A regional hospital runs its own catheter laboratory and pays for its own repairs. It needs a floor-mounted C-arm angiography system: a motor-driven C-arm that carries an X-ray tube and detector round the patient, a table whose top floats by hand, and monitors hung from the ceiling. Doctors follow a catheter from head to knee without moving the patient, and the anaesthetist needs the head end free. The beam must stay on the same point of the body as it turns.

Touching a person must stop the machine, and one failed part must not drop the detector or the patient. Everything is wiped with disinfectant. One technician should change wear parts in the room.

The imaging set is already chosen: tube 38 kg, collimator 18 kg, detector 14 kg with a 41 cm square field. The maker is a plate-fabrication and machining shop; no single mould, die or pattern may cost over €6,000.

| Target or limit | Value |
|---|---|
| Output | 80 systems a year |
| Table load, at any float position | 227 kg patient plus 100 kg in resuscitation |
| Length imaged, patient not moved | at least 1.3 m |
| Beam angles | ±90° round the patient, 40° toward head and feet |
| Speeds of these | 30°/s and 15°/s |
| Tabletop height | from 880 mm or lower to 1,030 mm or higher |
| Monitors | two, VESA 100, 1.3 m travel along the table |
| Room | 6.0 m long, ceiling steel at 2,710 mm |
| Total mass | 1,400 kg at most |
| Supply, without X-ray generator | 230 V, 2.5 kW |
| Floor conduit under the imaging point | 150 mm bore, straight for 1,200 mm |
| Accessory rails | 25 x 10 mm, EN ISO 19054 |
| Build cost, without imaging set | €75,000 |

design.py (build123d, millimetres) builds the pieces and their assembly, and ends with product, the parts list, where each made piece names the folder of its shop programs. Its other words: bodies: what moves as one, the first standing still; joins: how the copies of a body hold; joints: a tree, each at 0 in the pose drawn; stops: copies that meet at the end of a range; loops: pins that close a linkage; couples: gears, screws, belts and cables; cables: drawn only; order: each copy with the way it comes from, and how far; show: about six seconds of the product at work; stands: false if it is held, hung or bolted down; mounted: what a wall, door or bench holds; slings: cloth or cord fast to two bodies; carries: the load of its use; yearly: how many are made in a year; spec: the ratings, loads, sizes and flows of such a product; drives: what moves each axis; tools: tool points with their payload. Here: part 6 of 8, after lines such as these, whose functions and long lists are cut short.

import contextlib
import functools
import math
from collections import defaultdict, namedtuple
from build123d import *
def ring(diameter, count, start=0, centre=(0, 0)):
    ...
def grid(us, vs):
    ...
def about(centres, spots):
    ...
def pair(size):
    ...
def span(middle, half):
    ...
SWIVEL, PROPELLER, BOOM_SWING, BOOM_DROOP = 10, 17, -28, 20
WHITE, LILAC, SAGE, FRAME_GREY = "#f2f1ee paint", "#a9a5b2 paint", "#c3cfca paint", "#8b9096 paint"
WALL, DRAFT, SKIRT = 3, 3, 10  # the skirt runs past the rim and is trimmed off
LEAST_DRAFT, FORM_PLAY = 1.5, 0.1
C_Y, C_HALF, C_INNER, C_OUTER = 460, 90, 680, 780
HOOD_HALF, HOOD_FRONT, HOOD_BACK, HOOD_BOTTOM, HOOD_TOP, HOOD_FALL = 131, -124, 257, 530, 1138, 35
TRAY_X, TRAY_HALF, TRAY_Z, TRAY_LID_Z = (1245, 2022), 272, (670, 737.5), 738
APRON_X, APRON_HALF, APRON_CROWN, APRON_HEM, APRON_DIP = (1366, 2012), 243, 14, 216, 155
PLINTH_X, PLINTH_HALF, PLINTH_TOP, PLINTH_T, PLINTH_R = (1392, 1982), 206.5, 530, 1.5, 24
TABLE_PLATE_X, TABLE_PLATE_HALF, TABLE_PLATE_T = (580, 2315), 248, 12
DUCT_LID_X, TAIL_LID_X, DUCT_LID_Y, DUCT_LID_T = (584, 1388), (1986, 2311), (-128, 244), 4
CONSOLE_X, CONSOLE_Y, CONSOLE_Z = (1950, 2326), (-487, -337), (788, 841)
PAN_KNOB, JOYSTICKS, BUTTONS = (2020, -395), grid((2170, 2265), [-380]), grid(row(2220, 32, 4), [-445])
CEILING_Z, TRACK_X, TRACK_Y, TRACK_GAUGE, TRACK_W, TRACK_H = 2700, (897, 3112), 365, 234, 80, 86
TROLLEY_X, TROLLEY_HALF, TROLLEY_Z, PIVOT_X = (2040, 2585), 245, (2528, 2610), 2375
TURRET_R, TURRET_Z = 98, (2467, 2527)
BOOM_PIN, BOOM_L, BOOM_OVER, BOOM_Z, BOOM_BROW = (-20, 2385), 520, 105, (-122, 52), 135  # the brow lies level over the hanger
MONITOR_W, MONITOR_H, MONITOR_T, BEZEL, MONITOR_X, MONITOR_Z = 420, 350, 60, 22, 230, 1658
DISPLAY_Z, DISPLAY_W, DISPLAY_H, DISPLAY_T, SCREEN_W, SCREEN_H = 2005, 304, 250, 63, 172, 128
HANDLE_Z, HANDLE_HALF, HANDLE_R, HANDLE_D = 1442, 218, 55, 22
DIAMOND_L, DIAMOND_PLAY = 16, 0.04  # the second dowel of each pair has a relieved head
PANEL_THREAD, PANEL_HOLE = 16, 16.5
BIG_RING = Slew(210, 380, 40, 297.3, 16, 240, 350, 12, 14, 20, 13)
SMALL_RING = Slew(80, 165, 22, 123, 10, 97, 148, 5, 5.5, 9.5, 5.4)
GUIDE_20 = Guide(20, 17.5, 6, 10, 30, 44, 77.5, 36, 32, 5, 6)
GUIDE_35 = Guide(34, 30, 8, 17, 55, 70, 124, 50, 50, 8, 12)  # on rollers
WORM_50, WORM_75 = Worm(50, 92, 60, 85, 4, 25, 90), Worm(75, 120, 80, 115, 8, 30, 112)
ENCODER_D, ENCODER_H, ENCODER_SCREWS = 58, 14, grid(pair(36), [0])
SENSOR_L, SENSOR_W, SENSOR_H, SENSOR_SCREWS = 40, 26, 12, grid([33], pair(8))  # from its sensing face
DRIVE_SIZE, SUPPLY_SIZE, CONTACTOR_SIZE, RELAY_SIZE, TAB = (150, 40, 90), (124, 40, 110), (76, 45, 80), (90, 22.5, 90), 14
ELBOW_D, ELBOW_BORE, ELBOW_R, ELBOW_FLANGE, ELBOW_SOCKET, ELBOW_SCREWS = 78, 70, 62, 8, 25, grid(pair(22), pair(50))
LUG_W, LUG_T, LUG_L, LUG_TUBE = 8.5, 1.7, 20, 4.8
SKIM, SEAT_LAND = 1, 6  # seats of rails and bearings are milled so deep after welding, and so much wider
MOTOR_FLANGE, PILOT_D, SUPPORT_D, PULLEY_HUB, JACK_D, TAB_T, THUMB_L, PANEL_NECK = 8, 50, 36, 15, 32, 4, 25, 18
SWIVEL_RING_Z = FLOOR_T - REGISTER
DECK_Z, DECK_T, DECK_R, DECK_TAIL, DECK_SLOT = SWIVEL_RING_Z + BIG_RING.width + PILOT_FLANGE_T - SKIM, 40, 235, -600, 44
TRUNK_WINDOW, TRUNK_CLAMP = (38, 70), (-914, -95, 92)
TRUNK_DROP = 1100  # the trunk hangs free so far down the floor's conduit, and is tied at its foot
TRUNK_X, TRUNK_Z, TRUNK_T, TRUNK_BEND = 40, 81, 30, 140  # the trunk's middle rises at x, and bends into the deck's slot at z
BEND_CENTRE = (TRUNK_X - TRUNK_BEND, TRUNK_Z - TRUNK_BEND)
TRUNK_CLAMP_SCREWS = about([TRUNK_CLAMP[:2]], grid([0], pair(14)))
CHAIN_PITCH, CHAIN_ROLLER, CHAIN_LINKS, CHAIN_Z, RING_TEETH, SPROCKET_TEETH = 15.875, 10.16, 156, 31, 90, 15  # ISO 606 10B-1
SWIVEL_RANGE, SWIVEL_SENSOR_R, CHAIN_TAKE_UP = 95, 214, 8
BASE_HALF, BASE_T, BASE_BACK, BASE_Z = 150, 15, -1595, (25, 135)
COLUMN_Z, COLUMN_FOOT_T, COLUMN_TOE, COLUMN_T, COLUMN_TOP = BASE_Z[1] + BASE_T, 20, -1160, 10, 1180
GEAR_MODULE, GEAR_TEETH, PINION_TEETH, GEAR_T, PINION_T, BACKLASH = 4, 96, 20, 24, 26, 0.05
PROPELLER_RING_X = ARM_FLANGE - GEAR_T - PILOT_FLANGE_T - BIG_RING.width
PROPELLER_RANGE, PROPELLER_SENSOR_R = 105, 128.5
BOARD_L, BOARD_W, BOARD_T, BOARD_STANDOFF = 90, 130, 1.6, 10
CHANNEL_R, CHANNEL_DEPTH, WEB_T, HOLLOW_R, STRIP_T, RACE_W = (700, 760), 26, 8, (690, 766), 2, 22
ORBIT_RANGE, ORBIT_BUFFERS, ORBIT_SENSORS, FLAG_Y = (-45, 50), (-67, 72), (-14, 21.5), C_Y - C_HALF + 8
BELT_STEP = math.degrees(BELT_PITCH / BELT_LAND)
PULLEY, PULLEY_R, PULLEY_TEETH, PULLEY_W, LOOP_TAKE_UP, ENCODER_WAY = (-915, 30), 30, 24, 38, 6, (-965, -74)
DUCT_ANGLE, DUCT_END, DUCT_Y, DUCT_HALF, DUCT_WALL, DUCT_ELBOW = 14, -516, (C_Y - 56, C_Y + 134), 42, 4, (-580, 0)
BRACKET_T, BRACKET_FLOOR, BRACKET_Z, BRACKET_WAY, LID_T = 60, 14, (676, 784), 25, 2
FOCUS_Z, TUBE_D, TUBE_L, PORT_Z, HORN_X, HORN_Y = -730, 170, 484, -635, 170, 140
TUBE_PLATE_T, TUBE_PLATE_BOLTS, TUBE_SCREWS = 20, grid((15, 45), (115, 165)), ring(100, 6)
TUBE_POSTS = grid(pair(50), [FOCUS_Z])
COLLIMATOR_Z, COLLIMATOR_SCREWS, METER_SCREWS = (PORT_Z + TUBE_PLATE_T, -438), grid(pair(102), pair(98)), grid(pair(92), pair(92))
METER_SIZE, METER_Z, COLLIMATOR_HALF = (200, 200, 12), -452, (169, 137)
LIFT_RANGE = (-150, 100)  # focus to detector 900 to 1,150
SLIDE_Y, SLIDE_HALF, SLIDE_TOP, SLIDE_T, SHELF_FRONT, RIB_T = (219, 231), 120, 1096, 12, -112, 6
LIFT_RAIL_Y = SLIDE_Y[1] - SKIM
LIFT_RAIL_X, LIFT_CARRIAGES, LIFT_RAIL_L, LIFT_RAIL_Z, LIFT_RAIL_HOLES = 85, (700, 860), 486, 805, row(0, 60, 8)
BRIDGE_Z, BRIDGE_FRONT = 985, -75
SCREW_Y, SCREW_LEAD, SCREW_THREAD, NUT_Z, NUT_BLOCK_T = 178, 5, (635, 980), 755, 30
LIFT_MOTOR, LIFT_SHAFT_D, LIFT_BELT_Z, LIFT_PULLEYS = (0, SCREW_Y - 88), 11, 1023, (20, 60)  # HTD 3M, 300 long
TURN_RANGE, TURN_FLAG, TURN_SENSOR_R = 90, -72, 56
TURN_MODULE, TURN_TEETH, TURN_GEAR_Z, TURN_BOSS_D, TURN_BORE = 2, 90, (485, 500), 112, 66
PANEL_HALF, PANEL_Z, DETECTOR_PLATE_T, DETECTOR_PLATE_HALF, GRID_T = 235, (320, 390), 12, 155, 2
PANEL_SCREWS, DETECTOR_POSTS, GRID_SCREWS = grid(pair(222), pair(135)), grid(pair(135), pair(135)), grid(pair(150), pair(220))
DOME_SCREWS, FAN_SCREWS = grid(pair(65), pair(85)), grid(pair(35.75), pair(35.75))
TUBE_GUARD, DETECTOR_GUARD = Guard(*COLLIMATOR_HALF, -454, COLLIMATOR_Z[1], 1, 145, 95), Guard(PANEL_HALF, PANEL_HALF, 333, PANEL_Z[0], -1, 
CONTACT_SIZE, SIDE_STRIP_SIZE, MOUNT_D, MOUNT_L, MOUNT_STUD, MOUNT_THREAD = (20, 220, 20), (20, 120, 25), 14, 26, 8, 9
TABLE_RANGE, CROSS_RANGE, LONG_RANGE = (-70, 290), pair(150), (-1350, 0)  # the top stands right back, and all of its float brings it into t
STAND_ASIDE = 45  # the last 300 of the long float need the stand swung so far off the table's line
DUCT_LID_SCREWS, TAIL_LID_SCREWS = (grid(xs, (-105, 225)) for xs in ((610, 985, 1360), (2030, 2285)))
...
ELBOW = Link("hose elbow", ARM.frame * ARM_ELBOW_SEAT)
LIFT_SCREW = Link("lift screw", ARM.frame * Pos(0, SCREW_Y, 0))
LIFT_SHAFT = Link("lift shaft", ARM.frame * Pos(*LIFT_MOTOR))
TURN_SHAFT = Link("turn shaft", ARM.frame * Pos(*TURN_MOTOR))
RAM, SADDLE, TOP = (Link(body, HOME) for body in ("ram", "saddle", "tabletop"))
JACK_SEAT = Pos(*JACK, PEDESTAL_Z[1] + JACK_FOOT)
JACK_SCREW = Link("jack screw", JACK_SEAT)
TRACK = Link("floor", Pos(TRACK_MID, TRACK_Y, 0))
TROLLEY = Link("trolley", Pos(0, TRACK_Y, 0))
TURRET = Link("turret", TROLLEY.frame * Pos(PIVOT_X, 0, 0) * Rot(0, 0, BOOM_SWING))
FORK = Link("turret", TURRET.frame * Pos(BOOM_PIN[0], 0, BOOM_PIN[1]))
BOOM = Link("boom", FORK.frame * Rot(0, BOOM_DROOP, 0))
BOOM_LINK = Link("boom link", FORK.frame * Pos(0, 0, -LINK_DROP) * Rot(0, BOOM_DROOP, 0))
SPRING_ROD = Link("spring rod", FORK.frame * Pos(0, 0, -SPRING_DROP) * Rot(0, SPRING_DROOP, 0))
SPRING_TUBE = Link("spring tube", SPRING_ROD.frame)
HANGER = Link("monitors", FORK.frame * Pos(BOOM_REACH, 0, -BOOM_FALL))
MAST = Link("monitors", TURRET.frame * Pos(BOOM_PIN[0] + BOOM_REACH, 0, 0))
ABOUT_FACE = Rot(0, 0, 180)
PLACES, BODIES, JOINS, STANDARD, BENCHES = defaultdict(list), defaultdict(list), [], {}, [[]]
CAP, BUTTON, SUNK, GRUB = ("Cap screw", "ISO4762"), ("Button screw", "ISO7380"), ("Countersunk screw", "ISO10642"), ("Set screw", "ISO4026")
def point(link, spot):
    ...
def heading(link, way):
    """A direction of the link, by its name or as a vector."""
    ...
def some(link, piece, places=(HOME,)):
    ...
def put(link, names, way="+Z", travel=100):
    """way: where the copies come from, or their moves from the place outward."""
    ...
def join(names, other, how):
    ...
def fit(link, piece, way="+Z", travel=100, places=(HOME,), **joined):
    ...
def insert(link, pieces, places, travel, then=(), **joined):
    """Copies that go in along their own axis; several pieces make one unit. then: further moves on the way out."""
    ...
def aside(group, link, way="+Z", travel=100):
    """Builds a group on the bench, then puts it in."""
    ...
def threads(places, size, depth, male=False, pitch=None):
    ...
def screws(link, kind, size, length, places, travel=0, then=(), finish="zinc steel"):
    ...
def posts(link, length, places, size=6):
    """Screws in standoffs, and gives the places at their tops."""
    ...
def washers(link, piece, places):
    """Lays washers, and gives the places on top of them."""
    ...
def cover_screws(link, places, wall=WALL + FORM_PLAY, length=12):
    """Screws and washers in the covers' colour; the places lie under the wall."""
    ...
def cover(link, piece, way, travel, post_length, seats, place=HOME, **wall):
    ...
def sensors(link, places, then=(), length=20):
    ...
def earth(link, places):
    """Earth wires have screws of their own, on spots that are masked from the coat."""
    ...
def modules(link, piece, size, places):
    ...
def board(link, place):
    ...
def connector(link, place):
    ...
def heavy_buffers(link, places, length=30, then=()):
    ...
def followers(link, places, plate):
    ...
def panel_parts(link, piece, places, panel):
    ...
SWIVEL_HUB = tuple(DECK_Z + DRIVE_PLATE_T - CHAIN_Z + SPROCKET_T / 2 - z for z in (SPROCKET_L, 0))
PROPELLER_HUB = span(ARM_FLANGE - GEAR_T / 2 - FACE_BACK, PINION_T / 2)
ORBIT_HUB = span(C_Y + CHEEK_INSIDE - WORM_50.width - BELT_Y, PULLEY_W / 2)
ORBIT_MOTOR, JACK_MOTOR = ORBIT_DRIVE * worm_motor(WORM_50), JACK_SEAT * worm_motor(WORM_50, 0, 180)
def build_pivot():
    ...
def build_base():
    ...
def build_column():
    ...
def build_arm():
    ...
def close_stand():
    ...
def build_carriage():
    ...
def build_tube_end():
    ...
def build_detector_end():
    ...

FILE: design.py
# ======== Building the table

def build_pedestal():
    fit(FLOOR, "Table plate")
    fit(FLOOR, "Duct lid")
    fit(FLOOR, "Tail lid")
    screws(FLOOR, SUNK, 4, 12, at("+Z", TABLE_PLATE_T + DUCT_LID_T, DUCT_LID_SCREWS + TAIL_LID_SCREWS))
    with aside("pedestal", FLOOR):
        fit(FLOOR, "Pedestal foot")
        fit(FLOOR, "Upright", weld="Pedestal foot-1")
        join(fit(FLOOR, "Strut", "-X", places=[Pos(0, y, 0) for y in pair(UPRIGHT_HALF - 20)], weld="Pedestal foot-1"), "Upright-1", "weld")
        rails, carriages = ([seat((UPRIGHT_X[1] - SKIM, y, z), (0, 0, 1), (1, 0, 0)) for y, z in grid(pair(TABLE_RAIL_Y), zs)] for zs in ([TABLE_RAIL_Z], TABLE_CARRIAGES))
        put(FLOOR, some(FLOOR, "Table rail", rails) + some(RAM, "Table carriage", carriages), "+X")
        screws(FLOOR, CAP, 8, 35, at("-X", UPRIGHT_X[0], TABLE_RAIL_SCREWS))
        sensors(FLOOR, TABLE_LIMITS)
        modules(FLOOR, "Servo drive", DRIVE_SIZE, [TABLE_DRIVE_SEAT])
        modules(FLOOR, "Contactor", CONTACTOR_SIZE, [TABLE_CONTACTOR_SEAT])
        modules(FLOOR, "Safety relay", RELAY_SIZE, [TABLE_RELAY_SEAT])
        board(FLOOR, TABLE_BOARD_SEAT)
        earth(FLOOR, UPRIGHT_EARTHS)
    screws(FLOOR, CAP, 10, 30, at("+Z", PEDESTAL_Z[1], PEDESTAL_BOLTS))
    connector(FLOOR, Pos(*TABLE_CONNECTOR, PEDESTAL_Z[1]))
    put(FLOOR, some(FLOOR, "Jack gearbox", [JACK_SEAT]) + some(FLOOR, "Jack motor", [JACK_MOTOR]) + some(JACK_SCREW, "Jack screw") + some(RAM, "Jack nut", [Pos(*JACK, JACK_SHELF_Z[0])]))
    screws(FLOOR, CAP, 10, 30, holes_of([JACK_SEAT], JACK_SCREWS))


def stop_block(link, places, plate, travel=30, then=()):
    names = insert(link, "Stop block", places, travel, then)
    screws(link, CAP, 10, plate + 15, [place * FACING["-Z"] for place in holes_of(places, STOP_SCREWS, -plate)], 150)
    return names


def build_ram():
    upright = UPRIGHT_X[1] - UPRIGHT_X[0]
    lift_stops = stop_block(FLOOR, UPRIGHT_STOP_SEATS[:1], upright)
    with aside("ram", RAM, travel=560):
        fit(RAM, "Ram plate")
        sides = fit(RAM, "Ram side", "+X", places=[Pos(0, y, 0) for y in pair(UPRIGHT_HALF - COLUMN_T / 2)], weld="Ram plate-1")
        join(sides, fit(RAM, "Jack shelf", "+X", 200, weld="Ram plate-1")[0], "weld")
        join(sides, fit(RAM, "Lift deck", weld="Ram plate-1")[0], "weld")
        lift_stops += stop_block(RAM, RAM_STOP_SEATS, RAM_T)
        earth(RAM, [RAM_EARTH])
        rails, carriages = ([Pos(x, y, LIFT_DECK_Z[1] - SKIM) * Rot(0, 0, 90) for x, y in grid(CROSS_RAIL_X, ys)] for ys in ([0], CROSS_CARRIAGES))
        put(RAM, some(RAM, "Cross rail", rails) + some(SADDLE, "Cross carriage", carriages))
        for x, out in zip(CROSS_RAIL_X, pair(400)):
            screws(RAM, CAP, 6, 25, at("-Z", LIFT_DECK_Z[0], grid([x], CROSS_RAIL_HOLES)), then=[(out, 0, 0)])
        cross_stops = heavy_buffers(RAM, at("+Z", LIFT_DECK_Z[1], CROSS_STOPS))
        cover(RAM, "Tray", "-Z", 640, 25, at("-Z", LIFT_DECK_Z[0], TRAY_POSTS))
    screws(RAM, CAP, 8, 35, at("+X", RAM_X[1], RAM_SCREWS))
    screws(RAM, CAP, 8, 35, at("+Z", JACK_SHELF_Z[1], about([JACK], JACK_NUT_SCREWS)), 338, [(400, 0, 0)])
    return lift_stops + stop_block(FLOOR, UPRIGHT_STOP_SEATS[1:], upright, 80, [(0, 60, 0), (500, 0, 0)]), cross_stops


def close_pedestal():
    for turn in (HOME, ABOUT_FACE):
        half = Link(FLOOR.body, Pos(PLINTH_MID, 0, 0) * turn)
        cover(half, "Plinth", "-Y", 220, 15, at("-Y", -PEDESTAL_HALF, PLINTH_POSTS), wall=PLINTH_T)
    cover(RAM, "Apron near", "-Y", 250, 60, at("-Y", -UPRIGHT_HALF, APRON_POSTS))
    tops = posts(RAM, 60, at("+Y", UPRIGHT_HALF, APRON_POSTS))
    with aside("far apron", RAM, "+Y", 250):
        fit(RAM, "Apron far")
        panel_parts(RAM, "Stop button", at("+Y", APRON_HALF, [STOP_BUTTON]), WALL)
    cover_screws(RAM, tops)
    insert(RAM, "Panel socket", at("-Z", TRAY_Z[0], [TRAY_SOCKET]), 30)
    insert(RAM, "Thin nut M16", at("+Z", TRAY_Z[0] + WALL, [TRAY_SOCKET]), 16, then=[(0, 200, 0), (-100, 0, 0), (0, 0, 100)])
    tops = posts(RAM, TRAY_LID_Z - LIFT_DECK_Z[1], at("+Z", LIFT_DECK_Z[1], TRAY_LID_POSTS))
    fit(RAM, "Tray lid")
    screws(RAM, BUTTON, 6, 12, raised(tops, LID_T), finish=WHITE)


def build_top():
    sides = [Link(TOP.body, Pos(FRAME_MID, 0, 0) * turn) for turn in (HOME, ABOUT_FACE)]
    with aside("floating frame", TOP):
        fit(TOP, "Brake bar", places=[sides[0].frame])
        head, foot = (Pos(x, 0, 0) for x in pair((FRAME_L + FRAME_END_T) / 2))
        fit(sides[0], "End plate", "+X", places=[foot])
        for side in sides:
            fit(side, "Top beam", "+Y", 130)
        screws(TOP, BUTTON, 6, 20, at("+X", FRAME_X[1] + FRAME_END_T, END_PLATE_SCREWS))
        fit(sides[0], "Beam cap", "-X", places=[head, ABOUT_FACE * foot])
        screws(TOP, BUTTON, 6, 20, at("-X", FRAME_X[0] - FRAME_END_T, END_PLATE_SCREWS))
        fit(TOP, "Float scale", "+Y", 30, [Pos(READER_X - sum(LONG_RANGE) / 2, SCALE_SIZE[1] / 2 - LEDGE_Y, BAR_Z)], glue="Top beam-2")
        rails, carriages = (at("-Z", LEDGE_Z, grid(xs, pair(LONG_RAIL_Y))) for xs in ([FRAME_MID], LONG_CARRIAGES))
        put(TOP, some(TOP, "Long rail", rails) + some(SADDLE, "Long carriage", carriages), "-Z")
        screws(sides[0], CAP, 6, 20, at("+Z", LEDGE_Z + LEDGE_T, grid(LONG_RAIL_HOLES, pair(LONG_RAIL_Y))))
        with aside("saddle", SADDLE, "-Z"):
            fit(SADDLE, "Saddle")
            fit(SADDLE, "Saddle rib", places=[HOME, Pos(0, SADDLE_RIB_T - 2 * SADDLE_RIB_Y, 0)], weld="Saddle-1")
            insert(SADDLE, "Float brake", at("-Z", SADDLE_Z[0] + SKIM, CROSS_BRAKES) + LONG_BRAKE_SEATS, 40)
            screws(SADDLE, CAP, 5, 25, at("+Z", SADDLE_Z[1] - SADDLE_SINK, about(CROSS_BRAKES, BRAKE_SCREWS)))
            screws(SADDLE, CAP, 5, 25, [place * FACING["-Z"] for place in holes_of(LONG_BRAKE_SEATS, BRAKE_SCREWS, -SADDLE_RIB_T)])
            tops = posts(SADDLE, READER_POST, holes_of([READER_SEAT], READER_SCREWS), 3)
            insert(SADDLE, "Float encoder", raised([READER_SEAT], READER_POST), 40)
            screws(SADDLE, CAP, 3, 16, raised(tops, READER_SIZE[2]))
            stops = heavy_buffers(SADDLE, at("-Z", SADDLE_Z[0], grid(CROSS_BUFFER_X, [0])) + at("+Z", SADDLE_Z[1], LONG_BUFFERS))
        screws(SADDLE, BUTTON, 5, 25, at("-Z", SADDLE_Z[0] + SKIM, LONG_SCREWS))  # low heads, which pass over the tray's lid
    screws(SADDLE, CAP, 5, 25, at("+Z", SADDLE_Z[1] - SADDLE_SINK, CROSS_SCREWS))
    with aside("tabletop", TOP, travel=60):
        fit(TOP, "Carbon underside")
        cores = [fit(TOP, core, glue="Carbon underside-1")[0] for core in ("Tabletop core", "Overhang core")]
        join(cores, fit(TOP, "Carbon sheet")[0], "glue")
    join(["Top beam-1", "Top beam-2"], "Carbon underside-1", "glue")
    insert(sides[0], "Core screw", at("-Z", FRAME_Z[0], mirrored(CORE_SCREWS)), 102)
    fit(TOP, "Tabletop skin", travel=60, glue="Carbon sheet-1")
    for side in sides:
        spots = grid(SIDE_RAIL_HOLES, [SIDE_RAIL_Z])
        insert(side, "Rail spacer", at("+Y", FRAME_Y[1], spots), 30)
        insert(side, "Accessory rail", at("+Y", FRAME_Y[1] + SIDE_RAIL_GAP, [(0, SIDE_RAIL_Z)]), 30)
        screws(side, SUNK, 6, 40, at("+Y", FRAME_Y[1] + SIDE_RAIL_GAP + SIDE_RAIL_SIZE[0], spots))
    return stops


def build_console():
    with aside("console", TOP, "+X", 1050):  # it slides on from the rail's end
        fit(TOP, "Console base")
        fit(TOP, "Rail clamp", "+Y", places=[Pos(x, 0, 0) for x in CONSOLE_CLAMPS])
        screws(TOP, CAP, 5, 20, at("-Z", CLAMP_Z[0], about(grid(CONSOLE_CLAMPS, [0]), CLAMP_SCREWS)))
        panel_parts(TOP, "Panel socket", at("-Z", CLAMP_Z[1], [CONSOLE_SOCKET]), CONSOLE_BASE_T)
        tops = posts(TOP, 50, at("+Z", CONSOLE_Z[0], CONSOLE_POSTS))
        with aside("controls", TOP):
            fit(TOP, "Console shell")
            for piece, spots in (("Pan knob", [PAN_KNOB]), ("Joystick", JOYSTICKS), ("Push button", BUTTONS)):
                panel_parts(TOP, piece, at("+Z", CONSOLE_Z[1], spots), WALL)
            panel_parts(TOP, "Stop button", raised([CONSOLE_STOP_SEAT], FORM_PLAY), WALL + FORM_PLAY)
        cover_screws(TOP, tops)
    insert(TOP, "Thumb screw", at("-Z", SIDE_RAIL_Z - SIDE_RAIL_SIZE[1] / 2 - THUMB_L, grid(CONSOLE_CLAMPS, [RAIL_Y])), THUMB_L + 2)


# ======== Building the suspension

def build_trolley():
    fit(TROLLEY, "Trolley plate")
    fit(TROLLEY, "Trolley side", places=[Pos(0, y, 0) for y in pair(TROLLEY_SIDE - BASE_T / 2)], weld="Trolley plate-1")
    followers(TROLLEY, both("Y", TROLLEY_SIDE, grid(TROLLEY_WHEELS, [WHEEL_Z])), BASE_T)
    glides = both("Y", TROLLEY_SIDE, grid(TROLLEY_WHEELS, [GLIDE_Z]))
    insert(TROLLEY, "Glide", glides, 30)
    screws(TROLLEY, SUNK, 4, 12, holes_of(glides, GLIDE_SCREWS, GLIDE_SIZE[2]))
    stops = insert(TROLLEY, "Dowel 10x30", at("-Z", TROLLEY_PLATE_Z[1], SWING_STOPS), 30, press="Trolley plate-1")  # so that the hose is never wound up
    bearing = Pos(PIVOT_X, 0, TURRET_Z[1])
    with aside("turret", TURRET, "-Z"):
        fit(TURRET, "Turret")
        stops += insert(TURRET, "Dowel 10x30", at("+Z", TURRET_Z[1] - 14, [(SWING_STOP_R, 0)]), 30, press="Turret-1")
        fit(FORK, "Fork", "-Z")
        screws(TURRET, CAP, 10, 50, at("+Z", TURRET_Z[1] - 30, about([(BOOM_PIN[0], 0)], FORK_SCREWS)))
        put(TURRET, some(TURRET, "Small outer ring", on_axis(TURRET_Z[1])) + some(TROLLEY, "Small inner ring", [bearing]))
        screws(TURRET, CAP, 5, 25, at("+Z", TURRET_Z[1] + SMALL_RING.width - SMALL_RING.sink, ring(SMALL_RING.outer, SMALL_RING.holes)))
        fit(TROLLEY, "Turret shim", places=raised([bearing], SMALL_RING.width))
    screws(TROLLEY, CAP, 5, 25, at("+Z", TROLLEY_PLATE_Z[1], ring(SMALL_RING.inner, SMALL_RING.holes, 0, (PIVOT_X, 0))))
    cover(TROLLEY, "Trolley cover", "-Z", 360, 20, at("-Z", TROLLEY_PLATE_Z[0], TROLLEY_POSTS))
    return stops


HOSE_SEAT = at("-Z", CEILING_Z, [(TIES[1], HOSE_Y)])[0]


def build_track():
    with aside("track", TRACK, "-Z"):
        fit(TRACK, "Ceiling rail")
        fit(TRACK, "Ceiling tie", places=at("+Z", CEILING_Z, grid(TIES, [0])))
        fit(TRACK, "Ceiling rail", "-Z", places=[ABOUT_FACE])
        screws(TRACK, SUNK, 8, 20, at("+Z", CEILING_Z + TIE_SIZE[2], grid(TIES, pair(TIE_SCREW_Y))))
        insert(TRACK, "Hose fitting", [HOSE_SEAT], 40)
        screws(TRACK, CAP, 5, 10, holes_of([HOSE_SEAT], HOSE_SCREWS, TAB_T))
    with aside("trolley", TROLLEY, "+X", 1100):
        swing_stops = build_trolley()
    spots = grid(TRACK_BUFFERS, [WHEEL_Z])
    stops = heavy_buffers(TRACK, at("+Y", -TRACK_GAUGE - CHANNEL_DEPTH, spots) + at("-Y", TRACK_GAUGE + CHANNEL_DEPTH, spots), 25, [(0, 0, -200), (0, -700, 0)])
    for turn in (HOME, ABOUT_FACE):
        end = Link(TRACK.body, TRACK.frame * turn * Pos(TRACK_X[1] - TRACK_MID, 0, 0))
        fit(end, "Track end", "+X", 30)
        screws(end, BUTTON, 6, 20, at("+X", TRACK_END_T, TRACK_END_HOLES))
    return swing_stops, stops


def build_boom():
    put(FORK, some(SPRING_ROD, "Gas spring rod") + some(SPRING_TUBE, "Gas spring tube"), "+X")
    insert(FORK, "Dowel 16x80", at("+Y", -STOP_PIN_L / 2, [(0, -SPRING_DROP)]), STOP_PIN_L + 5)  # its ends stand out of the fork, and stop the bars
    fit(BOOM_LINK, "Boom link", "-Z")
    insert(FORK, "Dowel 16x60", at("+Y", -KNUCKLE_HALF, [(0, -LINK_DROP)]), 65)
    screws(FORK, GRUB, 6, 12, FORK_SET_SCREWS)
    with aside("monitor frame", MAST, "+X"):
        fit(HANGER, "Hanger")
        fit(MAST, "Mast", "-Z", weld="Hanger-1")
        fit(MAST, "Crossbar", "-Y", places=[Pos(0, -MAST_W / 2, MONITOR_Z)], weld="Mast-1")
        fit(MAST, "Display arm", "-Y", places=[Pos(0, -MAST_W / 2, DISPLAY_Z)], weld="Mast-1")
        fit(MAST, "Handle hub", "-Z", places=on_axis(HANDLE_Z), weld="Mast-1")
        fit(MAST, "Handle", "-Z", places=on_axis(HANDLE_Z), weld="Handle hub-1")
    insert(HANGER, "Dowel 16x60", at("+Y", -KNUCKLE_HALF, [(0, -LINK_DROP)]), 65)
    screws(HANGER, GRUB, 6, 12, HANGER_SET_SCREWS)
    for link, holder in ((FORK, "Fork-1"), (HANGER, "Hanger-1")):
        insert(link, "Boom bush", both("Y", KNUCKLE_HALF - BUSH[2], [(0, 0)]), 20, press=holder)
    insert(BOOM, "Boom pin", at("+Y", 0, grid((0, BOOM_L), [0])), 75)
    insert(BOOM, "Disc spring", both("Y", KNUCKLE_HALF, grid((0, BOOM_L), [0])), 10)
    for way, side in (("-Y", -1), ("+Y", 1)):
        fit(BOOM, "Boom bar", way, 20, [Pos(0, side * (PIN_HALF - BOOM_T / 2), 0)])
        screws(BOOM, CAP, 8, 16, washers(BOOM, "Large washer M8", at(way, side * PIN_HALF, grid((0, BOOM_L), [0]))))
    tops = posts(BOOM, 20, at("-Y", -PIN_HALF, BOOM_POSTS))
    with aside("near boom cover", BOOM, "-Y", 100):
        fit(BOOM, "Boom cover near")
        insert(BOOM, "Hose clip", washers(BOOM, "Rubber washer", [CLIP_SEAT]), 30)
        cover_screws(BOOM, [CLIP_SEAT * FACING["-Z"]], WALL, 16)
    cover_screws(BOOM, tops)
    cover(BOOM, "Boom cover far", "+Y", 70, 20, at("+Y", PIN_HALF, BOOM_POSTS))


MAST_FRONT = -MAST_W / 2 - CROSSBAR_T
DISPLAY = Link(MAST.body, MAST.frame * at("-Y", MAST_FRONT - DISPLAY_STANDOFF - DISPLAY_BACK_T, [(0, DISPLAY_Z)])[0])


def build_monitors():
    centres = grid(pair(MONITOR_X), [MONITOR_Z])
    insert(MAST, "Monitor + Monitor screen", at("-Y", MAST_FRONT, centres), 100)
    screws(MAST, CAP, 4, 16, at("+Y", -MAST_W / 2, about(centres, VESA)))
    with aside("display", DISPLAY):
        fit(DISPLAY, "Display back")
        fit(DISPLAY, "Data display")
        screws(DISPLAY, CAP, 4, 20, at("-Z", -DISPLAY_BACK_T, DISPLAY_SCREWS))
        cover(DISPLAY, "Display shell", "+Z", 80, 60, at("+Z", 0, DISPLAY_POSTS))
        tops = posts(DISPLAY, DISPLAY_STANDOFF, at("-Z", -DISPLAY_BACK_T, DISPLAY_MOUNT))
    screws(DISPLAY, CAP, 6, 16, raised(tops, CROSSBAR_T))


build_pivot()
build_base()
build_column()
build_arm()
close_stand()
build_carriage()
build_tube_end()
LIFT_STOPS = build_detector_end()
build_pedestal()
RAM_STOPS, DECK_STOPS = build_ram()
close_pedestal()
SADDLE_STOPS = build_top()
build_console()
TURRET_STOPS, TRACK_STOPS = build_track()
build_boom()
build_monitors()


# ======== What each piece is

STEEL, GEAR_STEEL, STAINLESS, STRIP = "mild steel S235", "steel C45", "stainless steel 304", "stainless spring steel 301"
ALLOY, PROFILE, SHEET_ALLOY, CAST_ALLOY = "aluminium 6061-T6", "aluminium 6063-T6", "aluminium 5052-H32", "aluminium A356"
MADE = {
    ("ABS V0", WHITE): "Stand cover near, Stand cover far, Head cap, Foot cover, Carriage cover near, Carriage cover far, Tube cover left, Tube cover right, Tube cap, "
                       "Detector cover, Detector cap, Dome, Hood left, Hood right, Shield, Lift back, Tabletop skin, Tray, Apron near, Apron far, Console shell, "
                       "Trolley cover, Boom cover near, Boom cover far, Display shell",
    ("ABS V0", "#cfd0d2 plastic"): "Tread disc, Hub cap",
    ("PC", "#55565c plastic"): "Beam window",
    ("PA12", WHITE): "Hose duct",
    ("PA12", "white plastic"): "Cable liner, Cable guide",
    ("acetal (POM)", "black plastic"): "Glide",
    ("plywood", WHITE): "Tabletop core",
    ("FR4", "green plastic"): "Input board",
    (STEEL, FRAME_GREY): "Floor plate, Deck, Base side, Base top, Base bottom, Drive shelf, Tension lug, Column foot, Column face, Column side, Column knee, Column tie, "
                         "Slide back, Slide shelf, Slide rib, Slide bridge, Pedestal foot, Upright, Strut, Ram plate, Ram side, Jack shelf, Lift deck, "
                         "Trolley plate, Trolley side, Saddle rib",
    ("structural steel S355", FRAME_GREY): "Saddle",
    (STEEL, WHITE): "Ceiling tie, Fork, Hanger, Mast, Crossbar, Display arm, Handle hub, Handle",
    (STEEL, SAGE): "Table plate, Duct lid, Tail lid",
    ("steel DC01", LILAC): "Plinth",
    (STEEL, "zinc steel"): "Pilot ring, Drive plate, Belt plate, Turret shim, Shaft cap, Roller block, Trim weight, Stop block, Yoke, Nut block, Boom bar, Boom link",
    (GEAR_STEEL, "blackened steel"): "Ring sprocket, Propeller gear, Propeller pinion, Turn gear, Turn pinion, Idler pin, Boom pin",
    (STAINLESS, "stainless steel"): "Accessory rail, Roller shim",
    ("stainless steel 430", "stainless steel"): "Brake bar",  # ferritic, so that the magnet holds
    (STRIP, "stainless steel"): "Inner race, Outer race",
    ("spring steel", "spring steel"): "Side track",
    (ALLOY, "aluminium"): "Cheek near, Cheek far, Idler spacer, Tube plate, Fan plate, Turn hub, Detector plate, Rail clamp",
    (ALLOY, WHITE): "C beam, Tube bracket, Lift bracket, End plate, Beam cap, Console base, Turret, Display back",
    (PROFILE, WHITE): "Top beam, Ceiling rail",
    (SHEET_ALLOY, WHITE): "Rear panel, Tube lid, Lift lid, Tray lid, Track end",
    (CAST_ALLOY, WHITE): "Arm",
    (CAST_ALLOY, "aluminium"): "Carriage frame",
}
PIECES = {name: {"folder": name.lower().replace(" ", "_"), "material": material, "finish": finish} for (material, finish), names in MADE.items() for name in names.split(", ")}
PIECES.update(STANDARD)
PIECES.update({piece: {"bought": name} for piece, name in {
    "Dowel 8x30": "ISO2338 8x30", "Dowel 10x30": "ISO2338 10x30", "Dowel 16x60": "ISO2338 16x60", "Dowel 16x80": "ISO2338 16x80", "Limit flag": "ROD M12x60", "Nut M12": "ISO4032 M12",
    "Lock nut M12": "ISO4035 M12x1", "Thin nut M16": "ISO4035 M16x1.5", "Core screw": "WOOD 6x100", "Lock nut M5": "ISO7040 M5", "Washer M8": "ISO7089 M8",
    "Washer M10": "ISO7089 M10", "Threaded insert": "INSERT M5x10"}.items()})
PIECES["Cover washer"] = {"bought": "ISO7089 M6", "finish": WHITE}
GROUND, BRIGHT, CASE, MOTOR = ("bearing steel", "ground steel"), ("steel", "bright steel"), ("aluminium", "#9fb0c0 paint"), ("aluminium", "black paint")
RUBBER, DARK, PALE = ("rubber CR", "black rubber"), ("PA6", "#3c3f44 plastic"), ("PA6", "#ecebe6 plastic")


def buy(name, *parts):
    """A unit as it is sold; each part is (piece, (material, finish), grams) and its threads."""
    for piece, (material, finish), grams, *tapped in parts:
        PIECES[piece] = {"bought": name, "material": material, "finish": finish, "grams": grams, "threads": sum(tapped, [])}


def buy_slew(name, size, rating, grams):
    buy(f"bolted crossed roller bearing {size.bore} x {size.outside} x {size.width}, static {rating} kN", (f"{name} outer ring", GROUND, grams[0]),
        (f"{name} inner ring", GROUND, grams[1], threads(at("+Z", size.width, ring(size.inner, size.holes)), size.screw, size.width)))


def buy_guide(name, size, length, holes):
    kind, per_mm, grams, rating = ("ball carriages 20", 2.21, 300, "static 27.8 kN, dynamic 17.8 kN") if size == GUIDE_20 else ("roller carriages 35", 6.06, 1570, "static 105 kN, dynamic 57.9 kN")
    buy(f"profile rail and two {kind}, tapped from below, {length} long, {rating}",
        (f"{name} rail", GROUND, round(per_mm * length), threads(at("-Z", 0, grid(holes, [0])), size.rail_screw, size.rail_deep)),
        (f"{name} carriage", GROUND, grams, threads(carriage_holes(size), size.screw, size.deep)))


def buy_gearmotor(name, size, text, grams):
    buy(f"servo gearmotor 230 V {text}, 24 V brake, encoder, keyed shaft {size.shaft}",
        (f"{name} gearbox", CASE, grams[0], threads(worm_holes(size), 8, 16), threads(at("+Z", size.width, ENCODER_SCREWS), 4, 10)), (f"{name} motor", MOTOR, grams[1]),
        (f"{name} output shaft", BRIGHT, grams[2], threads(on_axis(0.5 - HUBS[name][1], "-Z"), 8, 22)))


HUBS, NECK = {"Swivel": SWIVEL_HUB, "Propeller": PROPELLER_HUB, "Orbit": ORBIT_HUB}, threads([HOME], PANEL_THREAD, PANEL_NECK, True, 1.5)
buy_slew("Large", BIG_RING, 281, (11500, 9800))
buy_slew("Small", SMALL_RING, 50.9, (1479, 1121))
buy_guide("Lift", GUIDE_20, LIFT_RAIL_L, LIFT_RAIL_HOLES)
buy_guide("Table", GUIDE_35, TABLE_RAIL_L, TABLE_RAIL_HOLES)
buy_guide("Cross", GUIDE_20, CROSS_RAIL_L, CROSS_RAIL_HOLES)
buy_guide("Long", GUIDE_20, LONG_RAIL_L, LONG_RAIL_HOLES)
buy_gearmotor("Swivel", WORM_50, "400 W with planetary and worm gearbox 300:1", (4400, 1700, 520))
buy_gearmotor("Propeller", WORM_75, "1000 W with worm gearbox 100:1", (9000, 5500, 1400))
buy_gearmotor("Orbit", WORM_50, "400 W with worm gearbox 50:1", (3500, 1700, 580))
buy("servo motor 230 V 200 W, 24 V brake, encoder", ("Lift motor", MOTOR, 1150), ("Lift motor shaft", BRIGHT, 70))
buy("servo gearmotor 230 V 100 W with planetary gearbox 50:1, 24 V brake, multi-turn absolute encoder", ("Turn motor", MOTOR, 1500), ("Turn motor shaft", BRIGHT, 120))
buy("worm gearbox jack 10:1 with ball screw 32 x 5, safety nut and servo motor 230 V 750 W, 24 V brake, encoder", ("Jack gearbox", CASE, 7000), ("Jack motor", MOTOR, 3200),
    ("Jack screw", BRIGHT, 3500), ("Jack nut", BRIGHT, 950, threads(at("+Z", 0, JACK_NUT_SCREWS), 8, 16)))
buy("ball screw and nut 16 x 5 with safety nut, thread 345 long, 13.5 kN", ("Ball screw", GROUND, 540, threads(on_axis(LIFT_BELT_Z - 6.5), 12, 12, True, 1)), ("Ball nut", GROUND, 300))
buy("flanged support unit FK12 with two angular contact bearings", ("Screw support", ("steel", "blackened steel"), 230), ("Support inner rings", GROUND, 36))
buy("spring-applied safety brake 2 N m with absolute encoder, 24 V 10 W, bore 10 with a flat", ("Screw brake", ("steel", "black paint"), 560), ("Brake hub", BRIGHT, 40))
buy("eccentric cam follower KRE35, needle bearing, M16 x 1.5", ("Cam follower stud", GROUND, 110, threads(on_axis(-14), 16, 18, True, 1.5)), ("Cam follower ring", GROUND, 75))
buy("cam follower KR26, needle bearing, M10 x 1", ("Side roller stud", GROUND, 28, threads([HOME], 10, 20, True, 1)), ("Side roller ring", GROUND, 32))
buy("belt idler 100 x 34 on two ball bearings, bore 25", ("Idler hub", GROUND, 130), ("Idler roller", ("aluminium", "aluminium"), 740))
buy("sprocket 10B-1, 15 teeth, bore 25 with keyway", ("Drive sprocket", ("steel", "blackened steel"), 600))
buy(f"roller chain 10B-1, {CHAIN_LINKS} links with connecting link", ("Chain", ("steel", "blackened steel"), 2350))
buy("timing pulley HTD 8M, 24 teeth, 30 wide, bore 25 with keyway", ("Orbit pulley", BRIGHT, 520))
BELT = ("rubber, polyurethane", "#d9d9d6 rubber")
buy("open timing belt HTD 8M with steel cords, 30 wide, 2540 long, 3.5 kN working load", ("Orbit belt", BELT, 440), ("Orbit belt bight", BELT, 75))
buy("clamping plate for timing belt HTD 8M, 30 wide", ("Belt clamp", ("aluminium", "aluminium"), 44))
buy("timing pulley HTD 3M, 20 teeth, 9 wide, bore 11", ("Motor pulley", ("aluminium", "aluminium"), 12, threads(at("+X", LIFT_SHAFT_D / 2 + 5, [(0, PULLEY_HUB - 4)]), 4, 5)))
buy("timing pulley HTD 3M, 60 teeth, 9 wide, bore 10", ("Screw pulley", ("aluminium", "aluminium"), 90, threads(at("+X", 10, [(0, PULLEY_HUB - 4)]), 4, 5)))
buy("timing belt HTD 3M, 9 wide, 300 long", ("Lift belt", RUBBER, 8))

buy("gas spring with eyes 14/28, stroke 50, length 535, 2500 N, long gas chamber with 8% progression, with a valve to set its force", ("Gas spring rod", ("steel", "chrome"), 420), ("Gas spring tube", ("steel", "black paint"), 450))
buy("disc spring DIN 2093 B 31.5, pressed from 2.15 to 1.5 high by 1850 N", ("Disc spring", ("spring steel 51CrV4", "blackened steel"), 5.6))
buy("large or penny washer ISO7093 M5, 15 x 1, zinc steel", ("Large washer M5", ("steel", "zinc steel"), 1.2))
buy("large or penny washer ISO7093 M8, 24 x 2, zinc steel", ("Large washer M8", ("steel", "zinc steel"), 6.2))
for size, grams in ((8, 10), (10, 15)):
    buy(f"hardened diamond locating pin {size} x 30, shank m6, head e8 x {DIAMOND_L}", (f"Diamond pin {size}x30", GROUND, grams))
buy("serrated safety washer M12, 13 x 18 x 1.5", ("Safety washer M12", ("steel", "blackened steel"), 1.4))
buy("bare ring terminal 4 mm2, M5", ("Earth lug", ("copper, tinned", "tin"), 1.5))
CARBON = ("carbon fibre laminate", "black plastic")
buy("carbon fibre sheet 1.5, cut to size 3020 x 570", ("Carbon sheet", CARBON, 3390))
buy("carbon fibre sheet 1.5, white on one face, cut to size 3049 x 599", ("Carbon underside", (CARBON[0], WHITE), 3630))
buy("rigid PMI core board 22, 75 kg/m3, cut to size 1882 x 374", ("Overhang core", ("PMI", "#e8e4d8 plastic"), 955))
buy("rubber buffer 20 x 26 with steel insert, for an M6 screw", ("Buffer", ("rubber NR", "#8a5a44 rubber"), 12))
buy("rubber buffer 20 x 18 with steel insert, for an M6 screw", ("Lift buffer", ("rubber NR", "black rubber"), 10))
CLOTH = ("polyester fabric", "#cfd0d2 plastic")
buy("flat pleated bellows 146 x 16 of coated cloth with end flanges, 12 folds, 25 to 290 long", ("Lower bellows", CLOTH, 85))
buy("flat pleated bellows 146 x 16 of coated cloth with end flanges, 12 folds, 35 to 305 long", ("Upper bellows", CLOTH, 85))
buy("rubber buffer 32 x 26 on a steel bush, for an M10 screw", ("Heavy buffer", ("rubber NR", "black rubber"), 45))
buy("wrapped plain bush with PTFE lining, ISO 3547, 16 x 18 x 15", ("Boom bush", ("bronze", "bronze"), 6))
buy("steel spacer 5.3 x 12 x 24", ("Flag spacer", ("steel", "zinc steel"), 17))
buy("steel spacer 3.2 x 8 x 6", ("Sensor spacer", ("steel", "zinc steel"), 2))
buy("permanent magnet float brake 50 x 30 with a floating pole face, 500 N, release coil 24 V 6 W", ("Float brake", ("steel", "zinc steel"), 400, threads(at("-Z", 0, BRAKE_SCREWS), 5, 8)))
buy("steel spacer 9 x 16 x 7", ("Sprocket spacer", ("steel", "zinc steel"), 7.5))
buy("stainless spacer 6.6 x 14 x 20", ("Rail spacer", ("stainless steel", "stainless steel"), 19))
buy("knurled thumb screw DIN 464 M6 x 25", ("Thumb screw", ("stainless steel", "stainless steel"), 30, threads([HOME], 6, THUMB_L, True)))
buy("X-ray tube assembly 125 kV, rotating anode with stator and thermal switch, liquid cooled", ("X-ray tube", ("aluminium", "#d8d2c0 paint"), 38000, threads(at("+Z", PORT_Z, TUBE_SCREWS), 8, 16), threads(both("X", TUBE_L / 2, TUBE_POSTS), 6, 12)))
buy("X-ray collimator 24 V 48 W", ("Collimator", ("steel", "#6f747a paint"), 18000, threads(at("-Z", COLLIMATOR_Z[0], COLLIMATOR_SCREWS), 6, 14), threads(at("+Z", METER_Z, METER_SCREWS) + guard_mounts(TUBE_GUARD), 4, 10)))
buy("dose area product chamber, plugs into the collimator", ("Dose meter", ("PC", "#b9c4c9 plastic"), 450))
buy("self-adhesive hollow safety contact strip 20 x 20 x 220, switches at 1 mm, gives 12 mm", ("Contact strip", ("rubber EPDM", "black rubber"), 55))
buy("self-adhesive hollow safety contact strip 20 x 25 x 120, switches at 1 mm, gives 15 mm", ("Side strip", ("rubber EPDM", "black rubber"), 35))
buy("coil spring mount 14 x 26 with stud and thread M4, 4 N/mm", ("Cap mount", ("stainless steel", "stainless steel"), 14, threads([HOME], 4, MOUNT_STUD, True), threads([MOUNT_END], 4, MOUNT_THREAD)))
buy("safety switching mat, membrane type, 488 x 1, 24 V, with four spacer eyelets", ("Tread mat", ("PET", "#cfd0d2 plastic"), 250))
buy("flat panel X-ray detector 41 x 41 cm, 24 V 40 W", ("Flat detector", ("aluminium", "#4a4d52 paint"), 14000, threads(at("-Z", PANEL_Z[0], GRID_SCREWS) + guard_mounts(DETECTOR_GUARD), 4, 10)))
buy("anti-scatter grid 400 x 460", ("Scatter grid", ("aluminium", "black paint"), 1100))
buy("medical monitor 19 inch, 24 V 50 W, VESA 100", ("Monitor", ("ABS", "#16191d plastic"), 5200, threads(at("-Z", 0, VESA), 4, 10)), ("Monitor screen", ("glass", "#8fa6d4 plastic"), 500))
buy("data display 8 inch with eight keys, 24 V 10 W", ("Data display", ("ABS", "#1d2547 plastic"), 1100, threads(at("-Z", 0, DISPLAY_SCREWS), 4, 12)))
buy("servo drive 230 V, 6 A, 18 A peak, with safe stop, safe torque off and two brake outputs", ("Servo drive", DARK, 800))
buy("enclosed power supply 230 V to 24 V 10 A", ("Power supply", ("aluminium", "aluminium"), 650))
buy("safety contactor 25 A with mirror contact, circuit breaker 10 A and earth terminal, coil 24 V", ("Contactor", PALE, 420))
buy("two-channel safety relay 24 V 3 W, four force-guided contacts 6 A, cross-fault detection, monitored reset", ("Safety relay", ("PA6", "#e6c419 plastic"), 190))
buy("safety relay for contact strips and mats 24 V 3 W, three monitored 8k2 inputs, force-guided contacts, 10 ms", ("Guard relay", ("PA6", "#e6c419 plastic"), 190))
buy("sensor distribution box 24 V 2 A with two OR groups, six M8 sockets", ("Sensor box", DARK, 90))
buy("flanged conduit bushing 150 with a rounded throat, inlet for mains 230 V and other unbroken lines", ("Cable entry", DARK, 93))
buy("strain relief clamp 70 x 38 for a cable bundle, with two brass threads M6", ("Cable clamp", DARK, 45, threads(at("-Z", DECK_Z, TRUNK_CLAMP_SCREWS), 6, 12)))
buy("hybrid bulkhead connector 84 x 110 with mains inlet 230 V 16 A", ("Base connector", CASE, 450))
buy("inductive limit sensor 40 x 26 x 12, range 4 mm, 24 V", ("Limit sensor", ("PBT", "#e0a020 plastic"), 30))
buy("absolute magnetic encoder 58, 24 V, bearingless", ("Output encoder", MOTOR, 110))
buy("absolute magnetic linear encoder 60 x 24 x 12, 24 V, reads over a gap of up to 2 mm", ("Float encoder", MOTOR, 45))
buy(f"self-adhesive coded magnetic tape 10 x 1.4, {SCALE_SIZE[0]} long", ("Float scale", ("bonded ferrite on steel strip", "black plastic"), 90))
buy("fan 80 x 25, 24 V 2 W", ("Fan", ("PBT", "black plastic"), 85, threads(at("-Z", 0, FAN_SCREWS), 4, 25)))
buy("flanged conduit elbow NW 70", ("Hose elbow", PALE, 210))
buy("flanged swivel conduit elbow NW 70", ("Elbow socket", PALE, 45), ("Swivel elbow", PALE, 170))
buy("conduit holder NW 28 with a brass thread M6", ("Hose clip", PALE, 20, threads(on_axis(0, "-Z"), 6, CLIP_BASE - 1)))
buy("rubber washer 6.4 x 24 x 1.5", ("Rubber washer", RUBBER, 1))
buy("flanged conduit fitting NW 28", ("Hose fitting", PALE, 15))
buy("keyed panel socket M16 with its plug, 19 poles, 24 V 3 A", ("Panel socket", PALE, 20, NECK))
buy("palm switch 24 V 3 A, M16", ("Pan knob", ("PA6", "#cfd0d2 plastic"), 90, NECK))
buy("two-axis joystick 24 V, M16", ("Joystick", ("PA6", "#77797e plastic"), 45, NECK))
buy("panel push button 24 V, M16", ("Push button", ("PA6", "#77797e plastic"), 12, NECK))
buy("emergency stop button 24 V, M16, two break contacts", ("Stop button", ("PA6", "red plastic"), 25, NECK))


# ======== Motion

def joint(name, kind, on, moves, way, spot=(0, 0, 0), **more):
    return {"name": name, "type": kind, "on": on.body, "moves": moves.body, "at": point(moves, spot), "axis": heading(moves, way), **more}


def stops_of(name, ends, firsts, seconds):
    return [{"joint": name, "at": end, "between": [a, b]} for end, a, b in zip(ends, firsts, seconds)]


JOINTS = [
    joint("swivel", "hinge", FLOOR, STAND, "+Z", (0, 0, SWIVEL_RING_Z + BIG_RING.width / 2), range=span(-SWIVEL, SWIVEL_RANGE)),
    joint("propeller", "hinge", STAND, ARM, "+X", (PROPELLER_RING_X + BIG_RING.width / 2, 0, 0), range=span(-PROPELLER, PROPELLER_RANGE)),
    joint("orbit", "hinge", ARM, BOW, "+Y", (0, C_Y, 0), range=ORBIT_RANGE, after={"propeller": -PROPELLER, "table lift": 110}),  # with the table at working height
    joint("detector lift", "slide", BOW, SLIDE, "+Z", (0, LIFT_RAIL_Y, LIFT_RAIL_Z), range=LIFT_RANGE),
    joint("detector turn", "hinge", SLIDE, DETECTOR, "+Z", (0, 0, TURN_RING_Z), range=pair(TURN_RANGE)),
    joint("table lift", "slide", FLOOR, RAM, "+Z", (UPRIGHT_X[1], 0, RAM_STOP_Z), range=TABLE_RANGE),
    joint("cross float", "slide", RAM, SADDLE, "+Y", (*CROSS_BRAKES[1], LIFT_DECK_Z[1]), range=CROSS_RANGE),  # three magnet brakes hold each float until the pan knob frees them
    joint("long float", "slide", SADDLE, TOP, "+X", (LONG_BRAKE_X[1], 0, LEDGE_Z), range=LONG_RANGE, after={"swivel": -SWIVEL - STAND_ASIDE}),
    joint("trolley", "slide", FLOOR, TROLLEY, "+X", (PIVOT_X, 0, WHEEL_Z), range=TROLLEY_RANGE),
    joint("boom swing", "hinge", TROLLEY, TURRET, "+Z", (0, 0, TURRET_Z[1]), range=span(-BOOM_SWING, SWING_HALF)),
    joint("boom lift", "hinge", TURRET, BOOM, "+Y", range=BOOM_RANGE, holds_by=["Disc spring-1", "Fork-1"]),  # the gas spring is bled until it bears the weight, at about 2,400 N
    joint("hanger", "hinge", BOOM, HANGER, "+Y"),
    joint("boom link", "hinge", TURRET, BOOM_LINK, "+Y"),
    joint("spring eye", "hinge", TURRET, SPRING_ROD, "+Y"),
    joint("spring stroke", "slide", SPRING_ROD, SPRING_TUBE, "+X", (PISTON[0], 0, 0), range=(SPRING_IN - SPRING_L, SPRING_OUT - SPRING_L)),
    joint("swivel shaft", "hinge", STAND, SWIVEL_SHAFT, "+Z"),
    joint("propeller shaft", "hinge", STAND, PROPELLER_SHAFT, "-Z"),
    joint("orbit shaft", "hinge", ARM, ORBIT_SHAFT, "+Z"),
    joint("lift screw", "hinge", SLIDE, LIFT_SCREW, "+Z", (0, 0, BRIDGE_Z)),
    joint("lift shaft", "hinge", SLIDE, LIFT_SHAFT, "+Z", (0, 0, BRIDGE_Z)),
    joint("turn shaft", "hinge", SLIDE, TURN_SHAFT, "+Z", (0, 0, HOOD_BOTTOM + SLIDE_T)),
    joint("jack screw", "hinge", FLOOR, JACK_SCREW, "+Z"),
    joint("hose swivel", "hinge", ARM, ELBOW, "+Z", slack=True),
]
COUPLES = [
    {"follows": "swivel shaft", "drive": "swivel", "between": ["Drive sprocket-1", "Ring sprocket-1"], "belt": "Chain-1"},
    {"follows": "propeller shaft", "drive": "propeller", "ratio": -GEAR_TEETH / PINION_TEETH, "between": ["Propeller pinion-1", "Propeller gear-1"]},
    {"follows": "orbit shaft", "drive": "orbit", "ratio": 360 / BELT_STEP / PULLEY_TEETH, "between": ["Orbit pulley-1", "Orbit belt-1"], "belt": "Orbit belt bight-1"},
    {"follows": "lift screw", "drive": "detector lift", "ratio": 360 / SCREW_LEAD, "between": ["Ball screw-1", "Ball nut-1"], "unit": True},
    {"follows": "lift shaft", "drive": "lift screw", "between": ["Motor pulley-1", "Screw pulley-1"], "belt": "Lift belt-1"},
    {"follows": "turn shaft", "drive": "detector turn", "ratio": -TURN_TEETH / PINION_TEETH, "between": ["Turn pinion-1", "Turn gear-1"]},
    {"follows": "jack screw", "drive": "table lift", "ratio": -360 / SCREW_LEAD, "between": ["Jack screw-1", "Jack nut-1"], "unit": True},
]
STOPS = (stops_of("detector lift", LIFT_RANGE, LIFT_STOPS[::-1], ["Nut block-1"] * 2)
         + stops_of("table lift", TABLE_RANGE, RAM_STOPS[::2], [RAM_STOPS[1]] * 2)
         + stops_of("cross float", CROSS_RANGE, DECK_STOPS, [SADDLE_STOPS[0]] * 2)
         + stops_of("long float", LONG_RANGE, SADDLE_STOPS[:1:-2], ("End plate-1", "Beam cap-1"))
         + stops_of("trolley", TROLLEY_RANGE, TRACK_STOPS, ("Cam follower ring-9", "Cam follower ring-10"))
         + stops_of("boom swing", span(-BOOM_SWING, SWING_HALF), TURRET_STOPS, [TURRET_STOPS[2]] * 2)
         + stops_of("boom lift", BOOM_RANGE, ["Boom bar-1"] * 2, ["Dowel 16x80-1"] * 2))
LOOPS = [{"between": [link.body, other.body], "at": point(HANGER, (0, 0, z)), "axis": heading(HANGER, "+Y")} for link, other, z in ((BOOM_LINK, HANGER, -LINK_DROP), (SPRING_TUBE, BOOM, 0))]
AXES = [  # joint, motor, output, rated, peak, speed
    ("swivel", "Swivel gearbox-1", "Swivel output shaft-1", 450, 900, 10),
    ("propeller", "Propeller gearbox-1", "Propeller output shaft-1", 850, 1800, 30),
    ("orbit", "Orbit gearbox-1", "Orbit output shaft-1", 900, 1800, 15),
    ("detector lift", "Lift motor-1", "Lift motor shaft-1", 2000, 5000, 80),
    ("detector turn", "Turn motor-1", "Turn motor shaft-1", 60, 150, 10),
    ("table lift", "Jack gearbox-1", "Jack screw-1", 10000, 18000, 25),
]
SHOW = [
    {"move": {"swivel": -SWIVEL, "propeller": -PROPELLER, "table lift": 90, "long float": -420, "trolley": -560, "boom swing": 18, "boom lift": -12}, "seconds": 1.5},
    {"move": {"propeller": -60, "detector lift": -50, "detector turn": 20, "cross float": 30}, "seconds": 1.2},
    {"move": {"propeller": 48, "detector turn": 0}, "seconds": 2, "steady": True},
    {"move": {"propeller": -PROPELLER, "orbit": -24, "swivel": 20, "detector lift": 40}, "seconds": 1.5},
    {"move": {"orbit": 22}, "seconds": 1.2},
]


# ======== Cables

Corner = namedtuple("Corner", "body at radius")
CABLES, SLEEVE, EARTH = [], "#e9e7e2 rubber", "#9ab52e rubber"


def way(link, *corners, radius=0):
    """Corners (x, y, z) of a cable's way; with no radius, the cable's own holds."""
    return [Corner(link.body, Vector(point(link, corner)), radius) for corner in corners]


def plug(link, place, lead):
    """The straight end of a cable that leaves a socket."""
    return way(link, tuple(place.position), tuple((place * Pos(0, 0, lead)).position))


def legs(corners):
    """For each corner: the direction in which the way comes, and that in which it goes."""
    steps = [(b.at - a.at).normalized() for a, b in zip(corners, corners[1:])]
    return list(zip(steps[:1] + steps, steps + steps[-1:]))


def beside(corners, offset):
    """A way that keeps its distance from another; the offset holds at the first corner."""
    offset, result = Vector(offset), []
    for corner, (come, go) in zip(corners, legs(corners)):
        mitre, inward = come + go, go - come * come.dot(go)
        slip = offset.dot(mitre) / come.dot(mitre)
        closer = offset.dot(inward.normalized()) if corner.radius and inward.length > 1e-6 else 0
        result.append(Corner(corner.body, corner.at + offset - come * slip, corner.radius - closer))
        offset -= mitre * slip
    return result


def cable(diameter, corners, end=(), finish="black rubber"):
    """Lays a cable round its corners and into the plug at its end."""
    corners = [*corners, *end[::-1]]
    turns = legs(corners)
    halves = [math.radians(come.get_angle(go)) / 2 for come, go in turns]
    wanted = [(corner.radius or 5 * diameter) * math.tan(half) for corner, half in zip(corners, halves)]
    room = [1] + [min(1, (b.at - a.at).length / (u + v + 1)) for a, b, u, v in zip(corners, corners[1:], wanted, wanted[1:])] + [1]
    through = []
    for k, (corner, (come, go), half) in enumerate(zip(corners, turns, halves)):
        reach = wanted[k] * min(room[k:k + 2])
        knots = [(corner.at - come * reach, come), (corner.at + go * reach, go)] if reach > 0.5 else [(corner.at, go)]
        if half > 0.5:
            knots.insert(1, (corner.at + (go - come).normalized() * (reach * math.tan(half / 2)), (come + go).normalized()))
        through += [[corner.body, [round(v, 1) for v in spot], [round(v, 3) for v in along]] for spot, along in knots]
    CABLES.append({"d": diameter, "finish": finish, "through": through})


def socket(link, place, size, spot, lead=24):
    return plug(link, place * Pos(*spot, size[2]), lead)


def terminal(link, place, spot, lead=45):
    return plug(link, place * Pos(*spot, BOARD_STANDOFF + BOARD_T), lead)


def sensor_lead(link, place, side, lead=16):
    return plug(link, place * both("Y", SENSOR_W / 2, [(18, SENSOR_H / 2)])[side], lead)


def encoder_lead(link, place, side, lead=18):
    return plug(link, place * both("Y", ENCODER_D / 2, [(0, 9)])[side], lead)


def lug(link, place, lead=18):
    return plug(link, place * at("+X", LUG_L - LUG_W / 2, [(0, LUG_TUBE / 2)])[0], lead)


MOTOR_PLUG, ENCODER_PLUG, BUS_IN, BUS_OUT, MAINS_IN, MAINS_OUT = (58, -8), (40, 10), (0, 0), (-16, 0), (-60, 0), (-42, 0)  # on a drive's front
TURN_DRIVE, LIFT_DRIVE, ORBIT_AMPLIFIER, PROPELLER_AMPLIFIER, SWIVEL_AMPLIFIER = DRIVE_SEATS
DUCT = Link(BOW.body, BOW.frame * on_c(DUCT_ANGLE))
BEND = ELBOW_FLANGE + ELBOW_R
TUBE_LINES = {"anode": (7.5, -7.2), "cathode": (7.5, 7.2), "flow": (-5, -11), "return": (-5, 11), "collimator": (-9, 0), "earth": (-1, 0), "stator": (3, 17), "guard": (2.5, -16)}
TUBE_LANE, OTHER_LINES = -13, {"detector": (-6, 12), "mains": (-6, 24), "bus": (7, 15), "stop": (7, 24)}  # where each line lies in the entry


def drive(place, spot, lead=24):
    return socket(STAND, place, DRIVE_SIZE, spot, lead)


def column_board(spot, lead=45):
    return terminal(STAND, COLUMN_BOARD_SEAT, spot, lead)


def relay(place, spot, lead=24):
    return socket(STAND, place, RELAY_SIZE, (spot, 0), lead)


def along_base(x, y):
    """Up the floor's conduit, where the swivel's twist spreads between the tie and the guide's clamp; then over the guide and through the lined slot."""
    _, lane, z = TRUNK_CLAMP
    drop = way(PIVOT, (0, 0, -TRUNK_DROP - 50), (0, 0, -TRUNK_DROP)) + way(STAND, (TRUNK_X, 0, BEND_CENTRE[1] - 25), (TRUNK_X, 0, TRUNK_Z), radius=TRUNK_BEND)
    trunk = drop + way(STAND, (-290, 0, TRUNK_Z), (-530, 52, TRUNK_Z), (-690, lane, z), radius=165) + way(STAND, (-1100, lane, z), radius=90)
    return beside(trunk, heading(STAND, (x, y, 0)))


def wire_guard(link, guard):
    """Chains a cap's six strips in a ring, which an 8k2 resistor closes; gives the end of the lead that feeds them."""
    x, y, z, end = guard.half_x + 5, guard.half_y + 5, guard.level - 9 * guard.up, SIDE_STRIP_SIZE[1] / 2
    for u, v in ((-1, 1), (-1, -1), (1, -1)):
        cable(2, way(link, (u * end, v * y, z), (u * x, v * y, z), (u * x, v * end, z)))
    top, tip, edge = guard.face + 5 * guard.up, CONTACT_SIZE[1] / 2, guard.half_y - 3
    cable(2, way(link, (x, end, z), (x, end + 15, z), (x, end + 15, top), (x, tip + 15, top), (guard.strip_x, tip + 15, top), (guard.strip_x, tip, top)))
    cable(2, way(link, (guard.strip_x, -tip, top), (guard.strip_x, -edge, top), (-guard.strip_x, -edge, top), (-guard.strip_x, -tip, top)))
    cable(2, way(link, (-guard.strip_x, tip, top), (-guard.strip_x, y, top), (end + 15, y, top), (end + 15, y + 8, guard.level), (end, y + 8, guard.level)))
    return way(link, (end, y, guard.level), (end + 30, y, guard.level))
